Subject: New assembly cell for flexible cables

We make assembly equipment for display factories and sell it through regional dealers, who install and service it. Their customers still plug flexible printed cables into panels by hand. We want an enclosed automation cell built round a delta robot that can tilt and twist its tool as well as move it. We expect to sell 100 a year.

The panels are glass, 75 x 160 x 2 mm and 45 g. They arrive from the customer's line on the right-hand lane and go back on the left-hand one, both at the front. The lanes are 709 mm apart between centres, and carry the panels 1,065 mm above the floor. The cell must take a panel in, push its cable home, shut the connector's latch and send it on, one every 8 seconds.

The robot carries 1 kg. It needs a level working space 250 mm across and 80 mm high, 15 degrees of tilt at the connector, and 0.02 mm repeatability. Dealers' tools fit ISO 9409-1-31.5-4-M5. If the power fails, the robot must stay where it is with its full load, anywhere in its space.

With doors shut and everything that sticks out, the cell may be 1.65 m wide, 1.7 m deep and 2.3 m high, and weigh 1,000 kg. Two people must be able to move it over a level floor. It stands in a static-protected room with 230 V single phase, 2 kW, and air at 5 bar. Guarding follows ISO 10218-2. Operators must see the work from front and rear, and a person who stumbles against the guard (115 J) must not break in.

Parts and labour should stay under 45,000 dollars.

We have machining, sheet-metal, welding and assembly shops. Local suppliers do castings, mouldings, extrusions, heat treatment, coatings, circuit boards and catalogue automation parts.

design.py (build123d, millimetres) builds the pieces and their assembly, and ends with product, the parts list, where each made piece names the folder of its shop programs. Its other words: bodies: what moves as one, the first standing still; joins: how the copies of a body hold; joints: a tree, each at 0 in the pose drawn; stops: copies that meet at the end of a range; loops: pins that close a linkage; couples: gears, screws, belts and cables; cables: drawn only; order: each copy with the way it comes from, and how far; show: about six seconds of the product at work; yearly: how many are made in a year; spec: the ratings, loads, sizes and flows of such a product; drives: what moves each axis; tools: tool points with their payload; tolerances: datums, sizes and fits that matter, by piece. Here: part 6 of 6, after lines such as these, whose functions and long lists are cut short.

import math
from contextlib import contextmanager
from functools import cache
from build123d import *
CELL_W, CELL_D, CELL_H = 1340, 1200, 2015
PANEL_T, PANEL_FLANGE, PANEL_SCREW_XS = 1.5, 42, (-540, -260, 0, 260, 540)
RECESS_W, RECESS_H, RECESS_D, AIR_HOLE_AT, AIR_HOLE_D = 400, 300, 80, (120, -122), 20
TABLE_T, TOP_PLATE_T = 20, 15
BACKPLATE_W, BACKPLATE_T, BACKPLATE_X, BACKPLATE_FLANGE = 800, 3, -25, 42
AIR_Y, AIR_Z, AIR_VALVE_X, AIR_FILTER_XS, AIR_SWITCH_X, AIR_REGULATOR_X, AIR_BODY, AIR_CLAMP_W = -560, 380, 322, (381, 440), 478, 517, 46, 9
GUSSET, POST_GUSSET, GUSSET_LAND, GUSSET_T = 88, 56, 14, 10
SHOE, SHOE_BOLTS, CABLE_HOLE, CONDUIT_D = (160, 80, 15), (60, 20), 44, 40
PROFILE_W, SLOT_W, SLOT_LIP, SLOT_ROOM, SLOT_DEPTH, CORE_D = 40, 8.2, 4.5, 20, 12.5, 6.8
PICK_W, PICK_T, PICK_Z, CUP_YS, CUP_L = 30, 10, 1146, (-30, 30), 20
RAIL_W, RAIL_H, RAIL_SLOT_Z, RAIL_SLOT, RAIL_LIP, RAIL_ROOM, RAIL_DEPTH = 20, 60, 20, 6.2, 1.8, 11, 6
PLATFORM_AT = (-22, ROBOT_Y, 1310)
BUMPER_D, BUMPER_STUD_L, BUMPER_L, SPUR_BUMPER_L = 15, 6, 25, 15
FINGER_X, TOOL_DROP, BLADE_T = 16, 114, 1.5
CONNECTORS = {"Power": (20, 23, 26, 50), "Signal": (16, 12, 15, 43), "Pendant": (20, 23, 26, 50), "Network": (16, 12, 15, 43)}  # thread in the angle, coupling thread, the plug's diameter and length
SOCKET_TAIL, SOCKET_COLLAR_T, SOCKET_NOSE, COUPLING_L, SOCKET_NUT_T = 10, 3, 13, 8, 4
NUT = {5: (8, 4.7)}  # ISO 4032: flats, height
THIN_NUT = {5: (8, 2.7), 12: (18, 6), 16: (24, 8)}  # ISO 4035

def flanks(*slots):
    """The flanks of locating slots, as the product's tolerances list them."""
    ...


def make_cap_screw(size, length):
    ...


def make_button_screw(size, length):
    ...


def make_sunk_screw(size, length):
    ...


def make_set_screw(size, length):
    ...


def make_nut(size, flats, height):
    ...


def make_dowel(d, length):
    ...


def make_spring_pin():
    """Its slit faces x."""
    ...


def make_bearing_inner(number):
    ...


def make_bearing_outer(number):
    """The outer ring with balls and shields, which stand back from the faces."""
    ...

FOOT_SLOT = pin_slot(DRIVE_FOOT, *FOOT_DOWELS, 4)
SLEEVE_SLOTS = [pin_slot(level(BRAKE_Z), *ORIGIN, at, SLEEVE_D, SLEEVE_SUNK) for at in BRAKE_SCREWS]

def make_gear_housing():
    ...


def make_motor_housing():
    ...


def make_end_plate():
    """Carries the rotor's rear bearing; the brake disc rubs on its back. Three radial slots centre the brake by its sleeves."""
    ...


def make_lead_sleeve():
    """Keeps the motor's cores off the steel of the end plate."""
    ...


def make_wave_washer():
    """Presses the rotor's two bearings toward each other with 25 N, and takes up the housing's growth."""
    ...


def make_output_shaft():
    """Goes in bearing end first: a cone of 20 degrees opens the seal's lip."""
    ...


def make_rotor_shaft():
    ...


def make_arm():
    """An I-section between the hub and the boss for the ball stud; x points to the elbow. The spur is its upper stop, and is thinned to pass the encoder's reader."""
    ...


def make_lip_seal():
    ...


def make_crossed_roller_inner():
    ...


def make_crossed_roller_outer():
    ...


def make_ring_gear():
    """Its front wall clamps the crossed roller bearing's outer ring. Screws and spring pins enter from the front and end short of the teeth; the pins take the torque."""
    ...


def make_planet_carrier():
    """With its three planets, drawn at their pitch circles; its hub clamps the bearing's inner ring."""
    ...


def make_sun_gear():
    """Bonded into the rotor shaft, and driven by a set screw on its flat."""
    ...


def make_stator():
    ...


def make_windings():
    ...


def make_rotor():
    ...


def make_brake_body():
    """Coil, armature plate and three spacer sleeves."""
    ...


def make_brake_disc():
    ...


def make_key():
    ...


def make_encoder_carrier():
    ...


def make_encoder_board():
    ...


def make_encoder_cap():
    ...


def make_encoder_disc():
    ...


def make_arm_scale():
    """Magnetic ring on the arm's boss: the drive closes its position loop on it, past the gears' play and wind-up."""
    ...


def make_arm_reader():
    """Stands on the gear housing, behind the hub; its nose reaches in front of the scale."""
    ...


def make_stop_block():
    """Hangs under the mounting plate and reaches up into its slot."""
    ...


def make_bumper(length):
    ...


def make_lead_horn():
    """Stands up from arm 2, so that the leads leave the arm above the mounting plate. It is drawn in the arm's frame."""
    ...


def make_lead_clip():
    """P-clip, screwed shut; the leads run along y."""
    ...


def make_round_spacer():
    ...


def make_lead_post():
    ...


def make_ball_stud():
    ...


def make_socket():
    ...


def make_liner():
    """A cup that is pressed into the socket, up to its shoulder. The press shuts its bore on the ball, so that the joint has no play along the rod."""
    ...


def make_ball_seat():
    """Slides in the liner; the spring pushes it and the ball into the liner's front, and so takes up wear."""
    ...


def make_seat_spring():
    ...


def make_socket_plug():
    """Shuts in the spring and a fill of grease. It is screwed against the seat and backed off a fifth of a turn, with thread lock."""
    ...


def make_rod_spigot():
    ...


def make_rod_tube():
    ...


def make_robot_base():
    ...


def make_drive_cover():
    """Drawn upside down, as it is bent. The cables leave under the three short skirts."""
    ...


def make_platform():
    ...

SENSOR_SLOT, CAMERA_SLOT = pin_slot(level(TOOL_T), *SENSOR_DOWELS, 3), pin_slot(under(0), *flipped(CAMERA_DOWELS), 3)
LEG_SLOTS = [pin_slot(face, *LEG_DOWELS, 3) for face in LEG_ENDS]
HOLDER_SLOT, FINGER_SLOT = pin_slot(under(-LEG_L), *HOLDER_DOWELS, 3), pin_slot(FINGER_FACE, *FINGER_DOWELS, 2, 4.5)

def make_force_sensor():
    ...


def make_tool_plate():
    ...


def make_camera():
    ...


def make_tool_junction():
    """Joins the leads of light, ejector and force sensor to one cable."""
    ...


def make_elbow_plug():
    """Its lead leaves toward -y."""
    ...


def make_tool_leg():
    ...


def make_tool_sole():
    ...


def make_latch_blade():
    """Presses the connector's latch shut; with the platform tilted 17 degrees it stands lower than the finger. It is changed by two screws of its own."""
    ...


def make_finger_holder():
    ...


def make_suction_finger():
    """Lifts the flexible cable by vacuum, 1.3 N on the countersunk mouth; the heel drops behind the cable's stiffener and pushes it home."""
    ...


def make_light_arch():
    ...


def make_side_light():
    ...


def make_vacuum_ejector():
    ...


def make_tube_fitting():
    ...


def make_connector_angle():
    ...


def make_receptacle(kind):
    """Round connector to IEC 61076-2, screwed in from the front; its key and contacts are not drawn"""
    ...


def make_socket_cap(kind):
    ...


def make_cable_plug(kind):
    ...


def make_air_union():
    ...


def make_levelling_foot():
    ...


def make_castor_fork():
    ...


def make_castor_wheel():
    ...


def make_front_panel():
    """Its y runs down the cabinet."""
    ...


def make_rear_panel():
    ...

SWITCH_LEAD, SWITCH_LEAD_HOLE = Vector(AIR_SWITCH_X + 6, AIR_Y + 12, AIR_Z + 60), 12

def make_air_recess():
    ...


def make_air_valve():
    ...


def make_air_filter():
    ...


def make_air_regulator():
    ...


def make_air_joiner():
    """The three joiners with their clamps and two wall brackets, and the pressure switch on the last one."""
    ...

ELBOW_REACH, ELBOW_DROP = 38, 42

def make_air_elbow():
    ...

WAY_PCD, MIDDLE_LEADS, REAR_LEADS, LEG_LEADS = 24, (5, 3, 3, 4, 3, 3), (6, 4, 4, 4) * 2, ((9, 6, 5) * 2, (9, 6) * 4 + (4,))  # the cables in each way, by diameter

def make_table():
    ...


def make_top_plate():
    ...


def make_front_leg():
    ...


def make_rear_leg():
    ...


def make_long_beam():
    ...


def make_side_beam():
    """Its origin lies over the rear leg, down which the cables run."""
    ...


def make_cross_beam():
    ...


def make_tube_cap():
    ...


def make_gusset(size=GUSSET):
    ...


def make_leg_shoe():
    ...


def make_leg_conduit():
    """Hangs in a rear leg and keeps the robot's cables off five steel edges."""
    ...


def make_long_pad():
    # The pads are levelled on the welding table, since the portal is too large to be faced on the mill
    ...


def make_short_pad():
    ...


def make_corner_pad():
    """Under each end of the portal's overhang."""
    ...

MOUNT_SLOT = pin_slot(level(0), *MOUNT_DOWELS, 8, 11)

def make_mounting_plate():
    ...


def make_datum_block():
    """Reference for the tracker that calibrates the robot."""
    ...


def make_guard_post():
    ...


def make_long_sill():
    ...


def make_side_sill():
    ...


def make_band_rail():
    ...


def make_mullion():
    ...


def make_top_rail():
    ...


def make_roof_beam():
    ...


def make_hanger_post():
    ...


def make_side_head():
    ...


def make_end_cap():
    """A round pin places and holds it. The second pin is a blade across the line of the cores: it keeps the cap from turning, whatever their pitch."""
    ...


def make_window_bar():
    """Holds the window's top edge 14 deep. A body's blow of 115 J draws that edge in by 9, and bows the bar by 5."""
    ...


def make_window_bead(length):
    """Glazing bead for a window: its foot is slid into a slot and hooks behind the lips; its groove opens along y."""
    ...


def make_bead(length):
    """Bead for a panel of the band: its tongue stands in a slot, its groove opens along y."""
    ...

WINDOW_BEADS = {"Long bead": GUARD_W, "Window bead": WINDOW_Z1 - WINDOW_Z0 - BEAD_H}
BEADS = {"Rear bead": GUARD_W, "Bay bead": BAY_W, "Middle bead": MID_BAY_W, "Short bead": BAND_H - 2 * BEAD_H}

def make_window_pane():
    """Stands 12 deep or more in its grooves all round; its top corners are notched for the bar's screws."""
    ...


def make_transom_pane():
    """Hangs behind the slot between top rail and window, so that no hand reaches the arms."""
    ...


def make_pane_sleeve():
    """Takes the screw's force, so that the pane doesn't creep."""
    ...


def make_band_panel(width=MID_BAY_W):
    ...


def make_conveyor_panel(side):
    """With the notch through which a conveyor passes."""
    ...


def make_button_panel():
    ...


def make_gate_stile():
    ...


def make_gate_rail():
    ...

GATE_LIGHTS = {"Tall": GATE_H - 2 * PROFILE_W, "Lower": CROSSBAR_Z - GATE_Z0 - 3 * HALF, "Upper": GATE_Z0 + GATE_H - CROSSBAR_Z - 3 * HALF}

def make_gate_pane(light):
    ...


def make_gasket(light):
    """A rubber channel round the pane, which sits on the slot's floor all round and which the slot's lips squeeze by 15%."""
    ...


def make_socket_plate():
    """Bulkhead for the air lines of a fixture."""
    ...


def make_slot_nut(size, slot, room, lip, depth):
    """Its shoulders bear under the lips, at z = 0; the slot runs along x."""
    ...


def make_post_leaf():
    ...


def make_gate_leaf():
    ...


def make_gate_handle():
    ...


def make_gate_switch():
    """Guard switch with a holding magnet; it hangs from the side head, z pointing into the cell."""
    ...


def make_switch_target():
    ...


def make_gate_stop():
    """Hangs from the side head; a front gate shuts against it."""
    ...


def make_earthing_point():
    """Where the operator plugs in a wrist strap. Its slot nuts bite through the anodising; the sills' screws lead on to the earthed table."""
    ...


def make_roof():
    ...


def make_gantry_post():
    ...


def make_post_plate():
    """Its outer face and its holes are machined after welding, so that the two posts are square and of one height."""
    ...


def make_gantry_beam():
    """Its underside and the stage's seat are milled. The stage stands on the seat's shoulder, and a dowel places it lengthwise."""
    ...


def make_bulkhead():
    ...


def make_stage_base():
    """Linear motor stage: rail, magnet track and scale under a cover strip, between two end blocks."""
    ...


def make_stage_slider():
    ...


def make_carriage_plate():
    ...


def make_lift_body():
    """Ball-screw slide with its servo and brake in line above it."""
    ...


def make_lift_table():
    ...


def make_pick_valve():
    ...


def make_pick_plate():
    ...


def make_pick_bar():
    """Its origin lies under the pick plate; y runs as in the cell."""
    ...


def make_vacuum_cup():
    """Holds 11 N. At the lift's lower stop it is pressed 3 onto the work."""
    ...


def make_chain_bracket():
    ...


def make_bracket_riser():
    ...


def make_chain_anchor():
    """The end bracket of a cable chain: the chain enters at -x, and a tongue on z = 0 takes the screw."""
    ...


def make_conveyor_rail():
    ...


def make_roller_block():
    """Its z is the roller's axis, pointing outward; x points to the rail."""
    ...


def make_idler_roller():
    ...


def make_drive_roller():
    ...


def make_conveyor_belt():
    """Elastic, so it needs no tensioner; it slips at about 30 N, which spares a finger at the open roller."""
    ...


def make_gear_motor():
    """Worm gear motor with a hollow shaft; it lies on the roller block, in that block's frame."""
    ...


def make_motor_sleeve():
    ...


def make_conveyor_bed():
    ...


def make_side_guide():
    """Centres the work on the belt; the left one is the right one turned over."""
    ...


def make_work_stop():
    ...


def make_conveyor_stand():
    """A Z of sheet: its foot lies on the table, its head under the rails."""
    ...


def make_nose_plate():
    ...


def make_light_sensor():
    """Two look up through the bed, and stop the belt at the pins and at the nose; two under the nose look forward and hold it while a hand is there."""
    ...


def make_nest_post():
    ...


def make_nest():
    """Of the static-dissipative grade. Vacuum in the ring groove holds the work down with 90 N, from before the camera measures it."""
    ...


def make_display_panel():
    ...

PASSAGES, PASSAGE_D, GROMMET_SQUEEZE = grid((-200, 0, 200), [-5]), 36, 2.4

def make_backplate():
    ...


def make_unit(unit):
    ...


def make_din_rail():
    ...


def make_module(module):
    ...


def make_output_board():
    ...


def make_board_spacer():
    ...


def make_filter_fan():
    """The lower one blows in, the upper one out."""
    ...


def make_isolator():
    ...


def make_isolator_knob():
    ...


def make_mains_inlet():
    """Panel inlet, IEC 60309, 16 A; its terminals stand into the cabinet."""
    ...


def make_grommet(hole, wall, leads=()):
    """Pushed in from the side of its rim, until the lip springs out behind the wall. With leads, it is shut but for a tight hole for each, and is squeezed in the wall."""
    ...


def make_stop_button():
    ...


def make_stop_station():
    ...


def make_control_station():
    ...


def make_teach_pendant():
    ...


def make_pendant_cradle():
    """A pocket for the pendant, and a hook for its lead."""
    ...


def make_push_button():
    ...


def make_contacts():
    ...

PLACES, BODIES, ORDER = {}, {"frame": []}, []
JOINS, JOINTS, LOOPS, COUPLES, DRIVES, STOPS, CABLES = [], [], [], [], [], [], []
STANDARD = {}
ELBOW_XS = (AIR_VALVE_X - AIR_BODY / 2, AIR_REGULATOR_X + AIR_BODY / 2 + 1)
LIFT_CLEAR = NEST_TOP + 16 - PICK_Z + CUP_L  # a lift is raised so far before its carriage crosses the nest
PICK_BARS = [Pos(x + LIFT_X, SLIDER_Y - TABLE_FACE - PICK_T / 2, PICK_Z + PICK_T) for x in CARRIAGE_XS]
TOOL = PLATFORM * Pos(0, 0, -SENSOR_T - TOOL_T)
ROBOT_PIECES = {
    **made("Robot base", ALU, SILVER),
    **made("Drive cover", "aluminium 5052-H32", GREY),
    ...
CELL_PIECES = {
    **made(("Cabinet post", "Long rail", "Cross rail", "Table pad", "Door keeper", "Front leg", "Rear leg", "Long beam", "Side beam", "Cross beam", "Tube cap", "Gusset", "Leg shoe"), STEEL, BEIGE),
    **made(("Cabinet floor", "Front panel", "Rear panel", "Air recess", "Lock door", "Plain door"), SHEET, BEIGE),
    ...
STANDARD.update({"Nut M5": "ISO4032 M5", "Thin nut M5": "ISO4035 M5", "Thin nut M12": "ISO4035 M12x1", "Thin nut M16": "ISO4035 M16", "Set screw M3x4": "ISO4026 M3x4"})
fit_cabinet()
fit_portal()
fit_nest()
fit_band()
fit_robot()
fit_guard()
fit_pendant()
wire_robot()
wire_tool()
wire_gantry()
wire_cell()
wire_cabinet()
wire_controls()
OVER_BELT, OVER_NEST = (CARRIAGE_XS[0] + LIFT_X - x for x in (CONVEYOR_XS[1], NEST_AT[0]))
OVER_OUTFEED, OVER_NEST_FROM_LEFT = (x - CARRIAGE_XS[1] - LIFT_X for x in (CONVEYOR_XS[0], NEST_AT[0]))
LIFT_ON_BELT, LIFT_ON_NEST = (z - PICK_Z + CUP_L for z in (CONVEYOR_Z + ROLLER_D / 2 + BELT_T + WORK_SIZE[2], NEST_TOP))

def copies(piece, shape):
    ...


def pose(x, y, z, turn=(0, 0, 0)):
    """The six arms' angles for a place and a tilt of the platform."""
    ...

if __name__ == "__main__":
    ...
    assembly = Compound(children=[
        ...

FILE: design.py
        *copies("Levelling foot", make_levelling_foot()),  # Levelling foot
        *copies("Castor fork", make_castor_fork()),  # Castor fork
        *copies("Castor wheel", make_castor_wheel()),  # Castor wheel
        *copies("Backplate", make_backplate()),  # Backplate
        *copies("Backplate grommet", make_grommet(PASSAGE_D, BACKPLATE_T)),  # Backplate grommet
        *copies("Servo drive", make_unit("Servo drive")),  # Servo drive
        *copies("Drive supply", make_unit("Drive supply")),  # Drive supply
        *copies("Control supply", make_unit("Control supply")),  # Control supply
        *copies("Mains filter", make_unit("Mains filter")),  # Mains filter
        *copies("Air manifold", make_unit("Air manifold")),  # Air manifold
        *copies("Controller", make_unit("Controller")),  # Controller
        *copies("Vision computer", make_unit("Vision computer")),  # Vision computer
        *copies("DIN rail", make_din_rail()),  # DIN rail
        *copies("Breaker", make_module("Breaker")),  # Breaker
        *copies("Contactor", make_module("Contactor")),  # Contactor
        *copies("Safety relay", make_module("Safety relay")),  # Safety relay
        *copies("Fuse block", make_module("Fuse block")),  # Fuse block
        *copies("Terminal block", make_module("Terminal block")),  # Terminal block
        *copies("Earth terminals", make_module("Earth terminals")),  # Earth terminals
        *copies("Board spacer", make_board_spacer()),  # Board spacer
        *copies("Output board", make_output_board()),  # Output board
        *copies("Front panel", make_front_panel()),  # Front panel
        *copies("Air recess", make_air_recess()),  # Air recess
        *copies("Lead grommet", make_grommet(SWITCH_LEAD_HOLE, PANEL_T)),  # Lead grommet
        *copies("Air grommet", make_grommet(AIR_HOLE_D, PANEL_T)),  # Air grommet
        *copies("Air joiner", make_air_joiner()),  # Air joiner
        *copies("Air valve", make_air_valve()),  # Air valve
        *copies("Air filter", make_air_filter()),  # Air filter
        *copies("Air regulator", make_air_regulator()),  # Air regulator
        *copies("Air elbow", make_air_elbow()),  # Air elbow
        *copies("Rear panel", make_rear_panel()),  # Rear panel
        *copies("Filter fan", make_filter_fan()),  # Filter fan
        *copies("Isolator", make_isolator()),  # Isolator
        *copies("Isolator knob", make_isolator_knob()),  # Isolator knob
        *copies("Mains inlet", make_mains_inlet()),  # Mains inlet
        *copies("Pendant receptacle", make_receptacle("Pendant")),  # Pendant receptacle
        *copies("Network receptacle", make_receptacle("Network")),  # Network receptacle
        *copies("Pendant socket nut", make_nut(CONNECTORS["Pendant"][0], 24, SOCKET_NUT_T)),  # Pendant socket nut
        *copies("Network socket nut", make_nut(CONNECTORS["Network"][0], 20, SOCKET_NUT_T)),  # Network socket nut
        *copies("Table", make_table()),  # Table
        *copies("Top plate", make_top_plate()),  # Top plate
        *copies("Table grommet", make_grommet(CABLE_HOLE, TABLE_T + TOP_PLATE_T, MIDDLE_LEADS)),  # Table grommet
        *copies("Rear grommet", make_grommet(CABLE_HOLE, TABLE_T + TOP_PLATE_T, REAR_LEADS)),  # Rear grommet
        *copies("Stop station", make_stop_station()),  # Stop station
        *copies("Control station", make_control_station()),  # Control station
        *copies("Pendant cradle", make_pendant_cradle()),  # Pendant cradle
        *copies("Teach pendant", make_teach_pendant()),  # Teach pendant
        *copies("Pendant plug", make_cable_plug("Pendant")),  # Pendant plug
        *copies("Network cap", make_socket_cap("Network")),  # Network cap
        *copies("Leg shoe", make_leg_shoe()),  # Leg shoe
        *copies("Front leg", make_front_leg()),  # Front leg
        *copies("Rear leg", make_rear_leg()),  # Rear leg
        *copies("Side beam", make_side_beam()),  # Side beam
        *copies("Long beam", make_long_beam()),  # Long beam
        *copies("Cross beam", make_cross_beam()),  # Cross beam
        *copies("Gusset", make_gusset()),  # Gusset
        *copies("Tube cap", make_tube_cap()),  # Tube cap
        *copies("Corner pad", make_corner_pad()),  # Corner pad
        *copies("Long pad", make_long_pad()),  # Long pad
        *copies("Short pad", make_short_pad()),  # Short pad
        *copies("Leg conduit", make_leg_conduit()),  # Leg conduit
        *copies("Nest post", make_nest_post()),  # Nest post
        *copies("Nest", make_nest()),  # Nest
        *copies("Display panel", make_display_panel()),  # Display panel
        *copies("Long sill", make_long_sill()),  # Long sill
        *copies("Mullion", make_mullion()),  # Mullion
        *copies("Side sill", make_side_sill()),  # Side sill
        *copies("Bay bead", make_bead(BEADS["Bay bead"])),  # Bay bead
        *copies("Short bead", make_bead(BEADS["Short bead"])),  # Short bead
        *copies("Left panel", make_conveyor_panel(0)),  # Left panel
        *copies("Middle bead", make_bead(BEADS["Middle bead"])),  # Middle bead
        *copies("Band panel", make_band_panel()),  # Band panel
        *copies("Right panel", make_conveyor_panel(1)),  # Right panel
        *copies("Rear bead", make_bead(BEADS["Rear bead"])),  # Rear bead
        *copies("Button panel", make_button_panel()),  # Button panel
        *copies("Conveyor rail", make_conveyor_rail()),  # Conveyor rail
        *copies("Slot nut M5", make_slot_nut(5, RAIL_SLOT, RAIL_ROOM, RAIL_LIP, RAIL_DEPTH)),  # Slot nut M5
        *copies("Conveyor bed", make_conveyor_bed()),  # Conveyor bed
        *copies("Side guide", make_side_guide()),  # Side guide
        *copies("Part sensor", make_light_sensor()),  # Part sensor
        *copies("Work stop", make_work_stop()),  # Work stop
        *copies("Idler roller", make_idler_roller()),  # Idler roller

        *copies("Roller block", make_roller_block()),  # Roller block
        *copies("Drive roller", make_drive_roller()),  # Drive roller
        *copies("Conveyor belt", make_conveyor_belt()),  # Conveyor belt
        *copies("Gear motor", make_gear_motor()),  # Gear motor
        *copies("Motor sleeve", make_motor_sleeve()),  # Motor sleeve
        *copies("Conveyor stand", make_conveyor_stand()),  # Conveyor stand
        *copies("Nose plate", make_nose_plate()),  # Nose plate
        *copies("Hand sensor", make_light_sensor()),  # Hand sensor
        *copies("Gantry post", make_gantry_post()),  # Gantry post
        *copies("Post plate", make_post_plate()),  # Post plate
        *copies("Post gusset", make_gusset(POST_GUSSET)),  # Post gusset
        *copies("Gantry beam", make_gantry_beam()),  # Gantry beam
        *copies("Stage base", make_stage_base()),  # Stage base
        *copies("Stage slider", make_stage_slider()),  # Stage slider
        *copies("Bulkhead", make_bulkhead()),  # Bulkhead
        *copies("Carriage plate", make_carriage_plate()),  # Carriage plate
        *copies("Lift body", make_lift_body()),  # Lift body
        *copies("Lift table", make_lift_table()),  # Lift table
        *copies("Pick valve", make_pick_valve()),  # Pick valve
        *copies("Pick plate", make_pick_plate()),  # Pick plate
        *copies("Pick bar", make_pick_bar()),  # Pick bar
        *copies("Vacuum cup", make_vacuum_cup()),  # Vacuum cup
        *copies("Tube fitting", make_tube_fitting()),  # Tube fitting
        *copies("Chain anchor", make_chain_anchor()),  # Chain anchor
        *copies("Chain bracket", make_chain_bracket()),  # Chain bracket
        *copies("Bracket riser", make_bracket_riser()),  # Bracket riser
        *copies("Round spacer", make_round_spacer()),  # Round spacer
        *copies("Stop button", make_stop_button()),  # Stop button
        *copies("Stop contacts", make_contacts()),  # Stop contacts
        *copies("Push button", make_push_button()),  # Push button
        *copies("Push contacts", make_contacts()),  # Push contacts
        *copies("Mounting plate", make_mounting_plate()),  # Mounting plate
        *copies("Datum block", make_datum_block()),  # Datum block
        *copies("Robot base", make_robot_base()),  # Robot base
        *copies("Gear housing", make_gear_housing()),  # Gear housing
        *copies("Crossed roller inner", make_crossed_roller_inner()),  # Crossed roller inner
        *copies("Crossed roller outer", make_crossed_roller_outer()),  # Crossed roller outer
        *copies("Ring gear", make_ring_gear()),  # Ring gear
        *copies("Lip seal", make_lip_seal()),  # Lip seal
        *copies("Output shaft", make_output_shaft()),  # Output shaft
        *copies("Planet carrier", make_planet_carrier()),  # Planet carrier
        *copies("Stop block", make_stop_block()),  # Stop block
        *copies("Bumper", make_bumper(BUMPER_L)),  # Bumper
        *copies("Spur bumper", make_bumper(SPUR_BUMPER_L)),  # Spur bumper
        *copies("Arm", make_arm()),  # Arm
        *copies("Arm scale", make_arm_scale()),  # Arm scale
        *copies("Arm reader", make_arm_reader()),  # Arm reader
        *copies("Motor housing", make_motor_housing()),  # Motor housing
        *copies("Stator", make_stator()),  # Stator
        *copies("Windings", make_windings()),  # Windings
        *copies("Rotor shaft", make_rotor_shaft()),  # Rotor shaft
        *copies("Rotor", make_rotor()),  # Rotor
        *copies("Sun gear", make_sun_gear()),  # Sun gear
        *copies("Wave washer", make_wave_washer()),  # Wave washer
        *copies("End plate", make_end_plate()),  # End plate
        *copies("Lead sleeve", make_lead_sleeve()),  # Lead sleeve
        *copies("Key", make_key()),  # Key
        *copies("Brake body", make_brake_body()),  # Brake body
        *copies("Brake disc", make_brake_disc()),  # Brake disc
        *copies("Encoder carrier", make_encoder_carrier()),  # Encoder carrier
        *copies("Encoder disc", make_encoder_disc()),  # Encoder disc
        *copies("Encoder board", make_encoder_board()),  # Encoder board
        *copies("Encoder cap", make_encoder_cap()),  # Encoder cap
        *copies("Rod tube", make_rod_tube()),  # Rod tube
        *copies("Rod spigot", make_rod_spigot()),  # Rod spigot
        *copies("Socket", make_socket()),  # Socket
        *copies("Liner", make_liner()),  # Liner
        *copies("Ball stud", make_ball_stud()),  # Ball stud
        *copies("Ball seat", make_ball_seat()),  # Ball seat
        *copies("Seat spring", make_seat_spring()),  # Seat spring
        *copies("Socket plug", make_socket_plug()),  # Socket plug
        *copies("Platform", make_platform()),  # Platform
        *copies("Drive cover", make_drive_cover()),  # Drive cover
        *copies("Lead horn", make_lead_horn()),  # Lead horn
        *copies("Lead clip", make_lead_clip()),  # Lead clip
        *copies("Lead post", make_lead_post()),  # Lead post
        *copies("Vacuum ejector", make_vacuum_ejector()),  # Vacuum ejector
        *copies("Force sensor", make_force_sensor()),  # Force sensor
        *copies("Tool plate", make_tool_plate()),  # Tool plate
        *copies("Light arch", make_light_arch()),  # Light arch
        *copies("Side light", make_side_light()),  # Side light
        *copies("Camera", make_camera()),  # Camera
        *copies("Tool junction", make_tool_junction()),  # Tool junction
        *copies("Elbow plug", make_elbow_plug()),  # Elbow plug
        *copies("Tool leg", make_tool_leg()),  # Tool leg
        *copies("Tool sole", make_tool_sole()),  # Tool sole
        *copies("Finger holder", make_finger_holder()),  # Finger holder
        *copies("Suction finger", make_suction_finger()),  # Suction finger
        *copies("Latch blade", make_latch_blade()),  # Latch blade
        *copies("Connector angle", make_connector_angle()),  # Connector angle
        *copies("Power receptacle", make_receptacle("Power")),  # Power receptacle
        *copies("Signal receptacle", make_receptacle("Signal")),  # Signal receptacle
        *copies("Air union", make_air_union()),  # Air union
        *copies("Power plug", make_cable_plug("Power")),  # Power plug
        *copies("Signal plug", make_cable_plug("Signal")),  # Signal plug
        *copies("Band rail", make_band_rail()),  # Band rail
        *copies("Long bead", make_window_bead(WINDOW_BEADS["Long bead"])),  # Long bead
        *copies("Window pane", make_window_pane()),  # Window pane
        *copies("Window bead", make_window_bead(WINDOW_BEADS["Window bead"])),  # Window bead
        *copies("Window bar", make_window_bar()),  # Window bar
        *copies("Guard post", make_guard_post()),  # Guard post
        *copies("Slot nut M6", make_slot_nut(6, SLOT_W, SLOT_ROOM, SLOT_LIP, SLOT_DEPTH)),  # Slot nut M6
        *copies("Earthing point", make_earthing_point()),  # Earthing point
        *copies("Top rail", make_top_rail()),  # Top rail
        *copies("Roof beam", make_roof_beam()),  # Roof beam
        *copies("Side head", make_side_head()),  # Side head
        *copies("End cap", make_end_cap()),  # End cap
        *copies("Hanger post", make_hanger_post()),  # Hanger post
        *copies("Transom pane", make_transom_pane()),  # Transom pane
        *copies("Pane sleeve", make_pane_sleeve()),  # Pane sleeve
        *copies("Roof", make_roof()),  # Roof
        *copies("Gate switch", make_gate_switch()),  # Gate switch
        *copies("Gate stop", make_gate_stop()),  # Gate stop
        *copies("Gate rail", make_gate_rail()),  # Gate rail
        *copies("Lower pane", make_gate_pane(GATE_LIGHTS["Lower"])),  # Lower pane
        *copies("Lower gasket", make_gasket(GATE_LIGHTS["Lower"])),  # Lower gasket
        *copies("Upper pane", make_gate_pane(GATE_LIGHTS["Upper"])),  # Upper pane
        *copies("Upper gasket", make_gasket(GATE_LIGHTS["Upper"])),  # Upper gasket
        *copies("Gate stile", make_gate_stile()),  # Gate stile
        *copies("Gate handle", make_gate_handle()),  # Gate handle
        *copies("Switch target", make_switch_target()),  # Switch target
        *copies("Socket plate", make_socket_plate()),  # Socket plate
        *copies("Post leaf", make_post_leaf()),  # Post leaf
        *copies("Gate leaf", make_gate_leaf()),  # Gate leaf
        *copies("Tall pane", make_gate_pane(GATE_LIGHTS["Tall"])),  # Tall pane
        *copies("Tall gasket", make_gasket(GATE_LIGHTS["Tall"])),  # Tall gasket
        *copies("Bearing 6001 inner", make_bearing_inner(6001)),  # Bearing 6001 inner
        *copies("Bearing 6001 outer", make_bearing_outer(6001)),  # Bearing 6001 outer
        *copies("Bearing 6800 inner", make_bearing_inner(6800)),  # Bearing 6800 inner
        *copies("Bearing 6800 outer", make_bearing_outer(6800)),  # Bearing 6800 outer
        *copies("Bearing 6801 inner", make_bearing_inner(6801)),  # Bearing 6801 inner
        *copies("Bearing 6801 outer", make_bearing_outer(6801)),  # Bearing 6801 outer
        *copies("Button screw M4x8", make_button_screw(4, 8)),  # Button screw M4x8
        *copies("Button screw M4x10", make_button_screw(4, 10)),  # Button screw M4x10
        *copies("Button screw M4x12", make_button_screw(4, 12)),  # Button screw M4x12
        *copies("Button screw M4x20", make_button_screw(4, 20)),  # Button screw M4x20
        *copies("Button screw M5x8", make_button_screw(5, 8)),  # Button screw M5x8
        *copies("Button screw M5x10", make_button_screw(5, 10)),  # Button screw M5x10
        *copies("Button screw M5x12", make_button_screw(5, 12)),  # Button screw M5x12
        *copies("Button screw M5x16", make_button_screw(5, 16)),  # Button screw M5x16
        *copies("Button screw M5x30", make_button_screw(5, 30)),  # Button screw M5x30
        *copies("Button screw M6x12", make_button_screw(6, 12)),  # Button screw M6x12
        *copies("Button screw M6x16", make_button_screw(6, 16)),  # Button screw M6x16
        *copies("Button screw M8x20", make_button_screw(8, 20)),  # Button screw M8x20
        *copies("Button screw M8x30", make_button_screw(8, 30)),  # Button screw M8x30
        *copies("Cap screw M3x6", make_cap_screw(3, 6)),  # Cap screw M3x6
        *copies("Cap screw M3x8", make_cap_screw(3, 8)),  # Cap screw M3x8
        *copies("Cap screw M3x10", make_cap_screw(3, 10)),  # Cap screw M3x10
        *copies("Cap screw M3x14", make_cap_screw(3, 14)),  # Cap screw M3x14
        *copies("Cap screw M3x16", make_cap_screw(3, 16)),  # Cap screw M3x16
        *copies("Cap screw M3x20", make_cap_screw(3, 20)),  # Cap screw M3x20
        *copies("Cap screw M3x35", make_cap_screw(3, 35)),  # Cap screw M3x35
        *copies("Cap screw M4x6", make_cap_screw(4, 6)),  # Cap screw M4x6
        *copies("Cap screw M4x12", make_cap_screw(4, 12)),  # Cap screw M4x12
        *copies("Cap screw M4x16", make_cap_screw(4, 16)),  # Cap screw M4x16
        *copies("Cap screw M4x20", make_cap_screw(4, 20)),  # Cap screw M4x20
        *copies("Cap screw M4x35", make_cap_screw(4, 35)),  # Cap screw M4x35
        *copies("Cap screw M4x55", make_cap_screw(4, 55)),  # Cap screw M4x55
        *copies("Cap screw M5x12", make_cap_screw(5, 12)),  # Cap screw M5x12
        *copies("Cap screw M5x16", make_cap_screw(5, 16)),  # Cap screw M5x16
        *copies("Cap screw M5x25", make_cap_screw(5, 25)),  # Cap screw M5x25
        *copies("Cap screw M5x30", make_cap_screw(5, 30)),  # Cap screw M5x30
        *copies("Cap screw M6x12", make_cap_screw(6, 12)),  # Cap screw M6x12
        *copies("Cap screw M6x16", make_cap_screw(6, 16)),  # Cap screw M6x16
        *copies("Cap screw M6x25", make_cap_screw(6, 25)),  # Cap screw M6x25
        *copies("Cap screw M6x40", make_cap_screw(6, 40)),  # Cap screw M6x40
        *copies("Cap screw M8x45", make_cap_screw(8, 45)),  # Cap screw M8x45
        *copies("Cap screw M10x30", make_cap_screw(10, 30)),  # Cap screw M10x30
        *copies("Cap screw M10x45", make_cap_screw(10, 45)),  # Cap screw M10x45
        *copies("Spring pin", make_spring_pin()),  # Spring pin
        *copies("Dowel 2x8", make_dowel(2, 8)),  # Dowel 2x8
        *copies("Dowel 3x12", make_dowel(3, 12)),  # Dowel 3x12
        *copies("Dowel 4x12", make_dowel(4, 12)),  # Dowel 4x12
        *copies("Dowel 5x12", make_dowel(5, 12)),  # Dowel 5x12
        *copies("Dowel 6x12", make_dowel(6, 12)),  # Dowel 6x12
        *copies("Dowel 8x20", make_dowel(8, 20)),  # Dowel 8x20
        *copies("Dowel 8x24", make_dowel(8, 24)),  # Dowel 8x24
        *copies("Nut M5", make_nut(5, *NUT[5])),  # Nut M5
        *copies("Set screw M3x4", make_set_screw(3, 4)),  # Set screw M3x4
        *copies("Sunk screw M4x16", make_sunk_screw(4, 16)),  # Sunk screw M4x16
        *copies("Sunk screw M5x20", make_sunk_screw(5, 20)),  # Sunk screw M5x20
        *copies("Sunk screw M6x16", make_sunk_screw(6, 16)),  # Sunk screw M6x16
        *copies("Sunk screw M10x35", make_sunk_screw(10, 35)),  # Sunk screw M10x35
        *copies("Sunk screw M10x50", make_sunk_screw(10, 50)),  # Sunk screw M10x50
        *copies("Thin nut M5", make_nut(5, *THIN_NUT[5])),  # Thin nut M5
        *copies("Thin nut M12", make_nut(12, *THIN_NUT[12])),  # Thin nut M12
        *copies("Thin nut M16", make_nut(16, *THIN_NUT[16])),  # Thin nut M16
    ])

product = {
    "name": "Six-axis parallel robot cell",
    "yearly": 100,
    "pieces": {**CELL_PIECES, **ROBOT_PIECES, **{name: {"bought": size} for name, size in STANDARD.items()}},
    "bodies": BODIES,
    "joins": JOINS,
    "joints": JOINTS,
    "stops": STOPS,
    "loops": LOOPS,
    "couples": COUPLES,
    "drives": DRIVES,
    "tolerances": {"Mounting plate": flanks(MOUNT_SLOT), "Gear housing": flanks(FOOT_SLOT), "End plate": flanks(*SLEEVE_SLOTS),
                   "Tool plate": flanks(SENSOR_SLOT, CAMERA_SLOT), "Tool leg": flanks(*LEG_SLOTS), "Finger holder": flanks(HOLDER_SLOT, FINGER_SLOT)},
    "tools": [{"on": "Suction finger-1", "at": tuple((TOOL * Pos(FINGER_X, 0, -TOOL_DROP)).position), "payload_kg": 1},  # the robot's rating; the finger itself lifts grams
              *({"on": f"Pick bar-{k}", "at": (bar.position.X, sum(CUP_YS) / 2, PICK_Z - CUP_L), "payload_kg": 0.5} for k, bar in enumerate(PICK_BARS, 1))],
    # Rails
    #   230 V 16 A: inlet > isolator > breaker C16 > filter > control supply, and from the filter by two poles of both contactors in series > drive supply. All live terminals are finger-safe.
    #   Earth: inlet > earth terminals > filter, both supplies, the 0 V of the 48 V and of the 24 V rail, backplate, floor, table, both panels and the four doors, each by a wire of its own: 15 of 16 ways.
    #     Portal, gantry and guard, and with it the wrist straps' earthing point, are bonded to the table by their screws.
    #   48 V 31 A: drive supply > terminal block > the ten servo drives (10 A, 25 A peak each), looped in 4 mm2. No contact switches this rail: the supply's soft start charges the drives' capacitors.
    #   24 V 20 A: control supply > fuse block > the drives' logic and brakes (6.3 A); output board, controller, vision computer, safety relay (4 A each).
    #   24 V for the conveyors: fuse block (12.5 A) > the third poles of both contactors > the output board's motor inlet.
    #   5 V: each drive feeds its own encoders; the output board has a regulator for its logic.
    #   Air 0.45 MPa: air set > manifold > the four vacuum ejectors.
    # Loads
    #   J1 to J6: motor (7.7 A, 21 A peak) and brake (24 V 0.3 A) end in a plug M23, the motor's and the arm's encoder in a plug M12. From the connector angle
    #     a screened cable 4 x 1 + 2 x 0.5 mm2 and an encoder cable go down a rear leg of the portal to their drive.
    #   Carriages and lifts: motor with brake and encoder in one cable each, through the cable chains to the last four drives.
    #   The output board switches every load in its plus lead, and each of its plugs has a fuse of its own: 5 A for a conveyor, 0.5 A for the others.
    #     Outputs: conveyor motors (2.8 A, 5.2 A peak; the right one feeds in, the left one out), the ejector valves of nest, pickers and tool, the side light. The fans always run.
    #     Inputs: four hand sensors, and the vacuum switches of the four ejectors, which tell whether the work is held.
    #   Tool: ejector, side light and force sensor plug into the tool junction, whose cable goes by the connector angle to the board's 8-pole plug.
    #   Controller: the drives hang on its EtherCAT line, the output board and the force sensor on an RS-485 line each. Its inputs: four part sensors, pressure switch, two start buttons, safety relay.
    #   Camera: Ethernet with power, from the vision computer, by the connector angle.
    #   Four stop buttons, four gate switches, mode key and enabling switch, two channels each, and both reset buttons: safety relay. It resets only while both contactors' mirror contacts are shut.
    #     Stop category 1: its instant output has the controller brake all axes along their path; 0.2 s later it drops both contactors and the drives' torque, and so sets the brakes.
    #     In work and in a stop the controller keeps the tool to 100 m/s2, and to 50 with 1 kg, and each joint to its peak of 18 N m, which is reached first in a sideways move.
    #     It slows an arm toward each end of its range at the same rate. The sensor's overload stops are for a crash, a trip or a loss of supply.
    #   Control station by the infeed: start, reset, fault lamp, and a key with three positions. Run: the gates are shut. Teach: with a gate open the axes move at 250 mm/s at the most,
    #     while the pendant's enabling switch is held. Release: the torque stays off, and the enabling switch opens the brakes chosen on the pendant, so that a tool is lifted by hand.
    #   Pendant: 24 V, stop button and enabling switch from the safety relay; Ethernet from the vision computer, for the camera's view, faults and jogging. The network socket goes there too.
    #   24 V and the safe-torque-off pair go on from drive to drive in the same looms as 48 V and the bus
    "cables": CABLES,
    "order": ORDER,
    "show": [
        {"move": {"lift 1": LIFT_ON_BELT, "lift 2": LIFT_CLEAR, "carriage 1": OVER_BELT, "conveyor 2": 360, **pose(-90, -200, 1400, (0, 8, 0))}, "seconds": 0.6},
        {"move": {"lift 1": LIFT_CLEAR, "carriage 2": OVER_NEST_FROM_LEFT, **pose(-50, -220, 1350, (8, 0, 15))}, "seconds": 0.8},
        {"move": {"lift 2": LIFT_ON_NEST}, "seconds": 0.2},
        {"move": {"lift 2": LIFT_CLEAR}, "seconds": 0.2},
        {"move": {"carriage 1": OVER_NEST, "carriage 2": OVER_OUTFEED, **pose(50, -210, 1330, (0, -8, -15))}, "seconds": 0.8},
        {"move": {"lift 1": LIFT_ON_NEST, "lift 2": LIFT_ON_BELT}, "seconds": 0.4},
        {"move": {"lift 1": LIFT_CLEAR, "lift 2": 0}, "seconds": 0.3},
        {"move": {"carriage 1": 0, "conveyor 1": -540, **pose(-FINGER_X, -130, 1320)}, "seconds": 0.9},
        {"move": pose(-FINGER_X, -110, 1295, (5, 0, 0)), "seconds": 0.4},
        {"move": pose(-FINGER_X, -90, 1292), "seconds": 0.4},
        {"move": pose(-47, -90, 1309, (0, 17, 0)), "seconds": 0.4},
        {"move": pose(-47, -90, 1295, (0, 17, 0)), "seconds": 0.3},
        {"move": {"carriage 2": 0, "lift 1": 0, **pose(*PLATFORM_AT)}, "seconds": 0.6},
    ],
    "spec": {
        "size": [None, None, CELL_H],
        "grams": 750000,
        "volts": 230,
        "watts": 2000,
        "flows": [{"of": "air", "bar": 5, "bore": 5, "in": (ELBOW_XS[0] - ELBOW_REACH, AIR_Y, AIR_Z - ELBOW_DROP + 3), "out": (ELBOW_XS[1] + ELBOW_REACH, AIR_Y, AIR_Z - ELBOW_DROP + 3)}],
    },
}
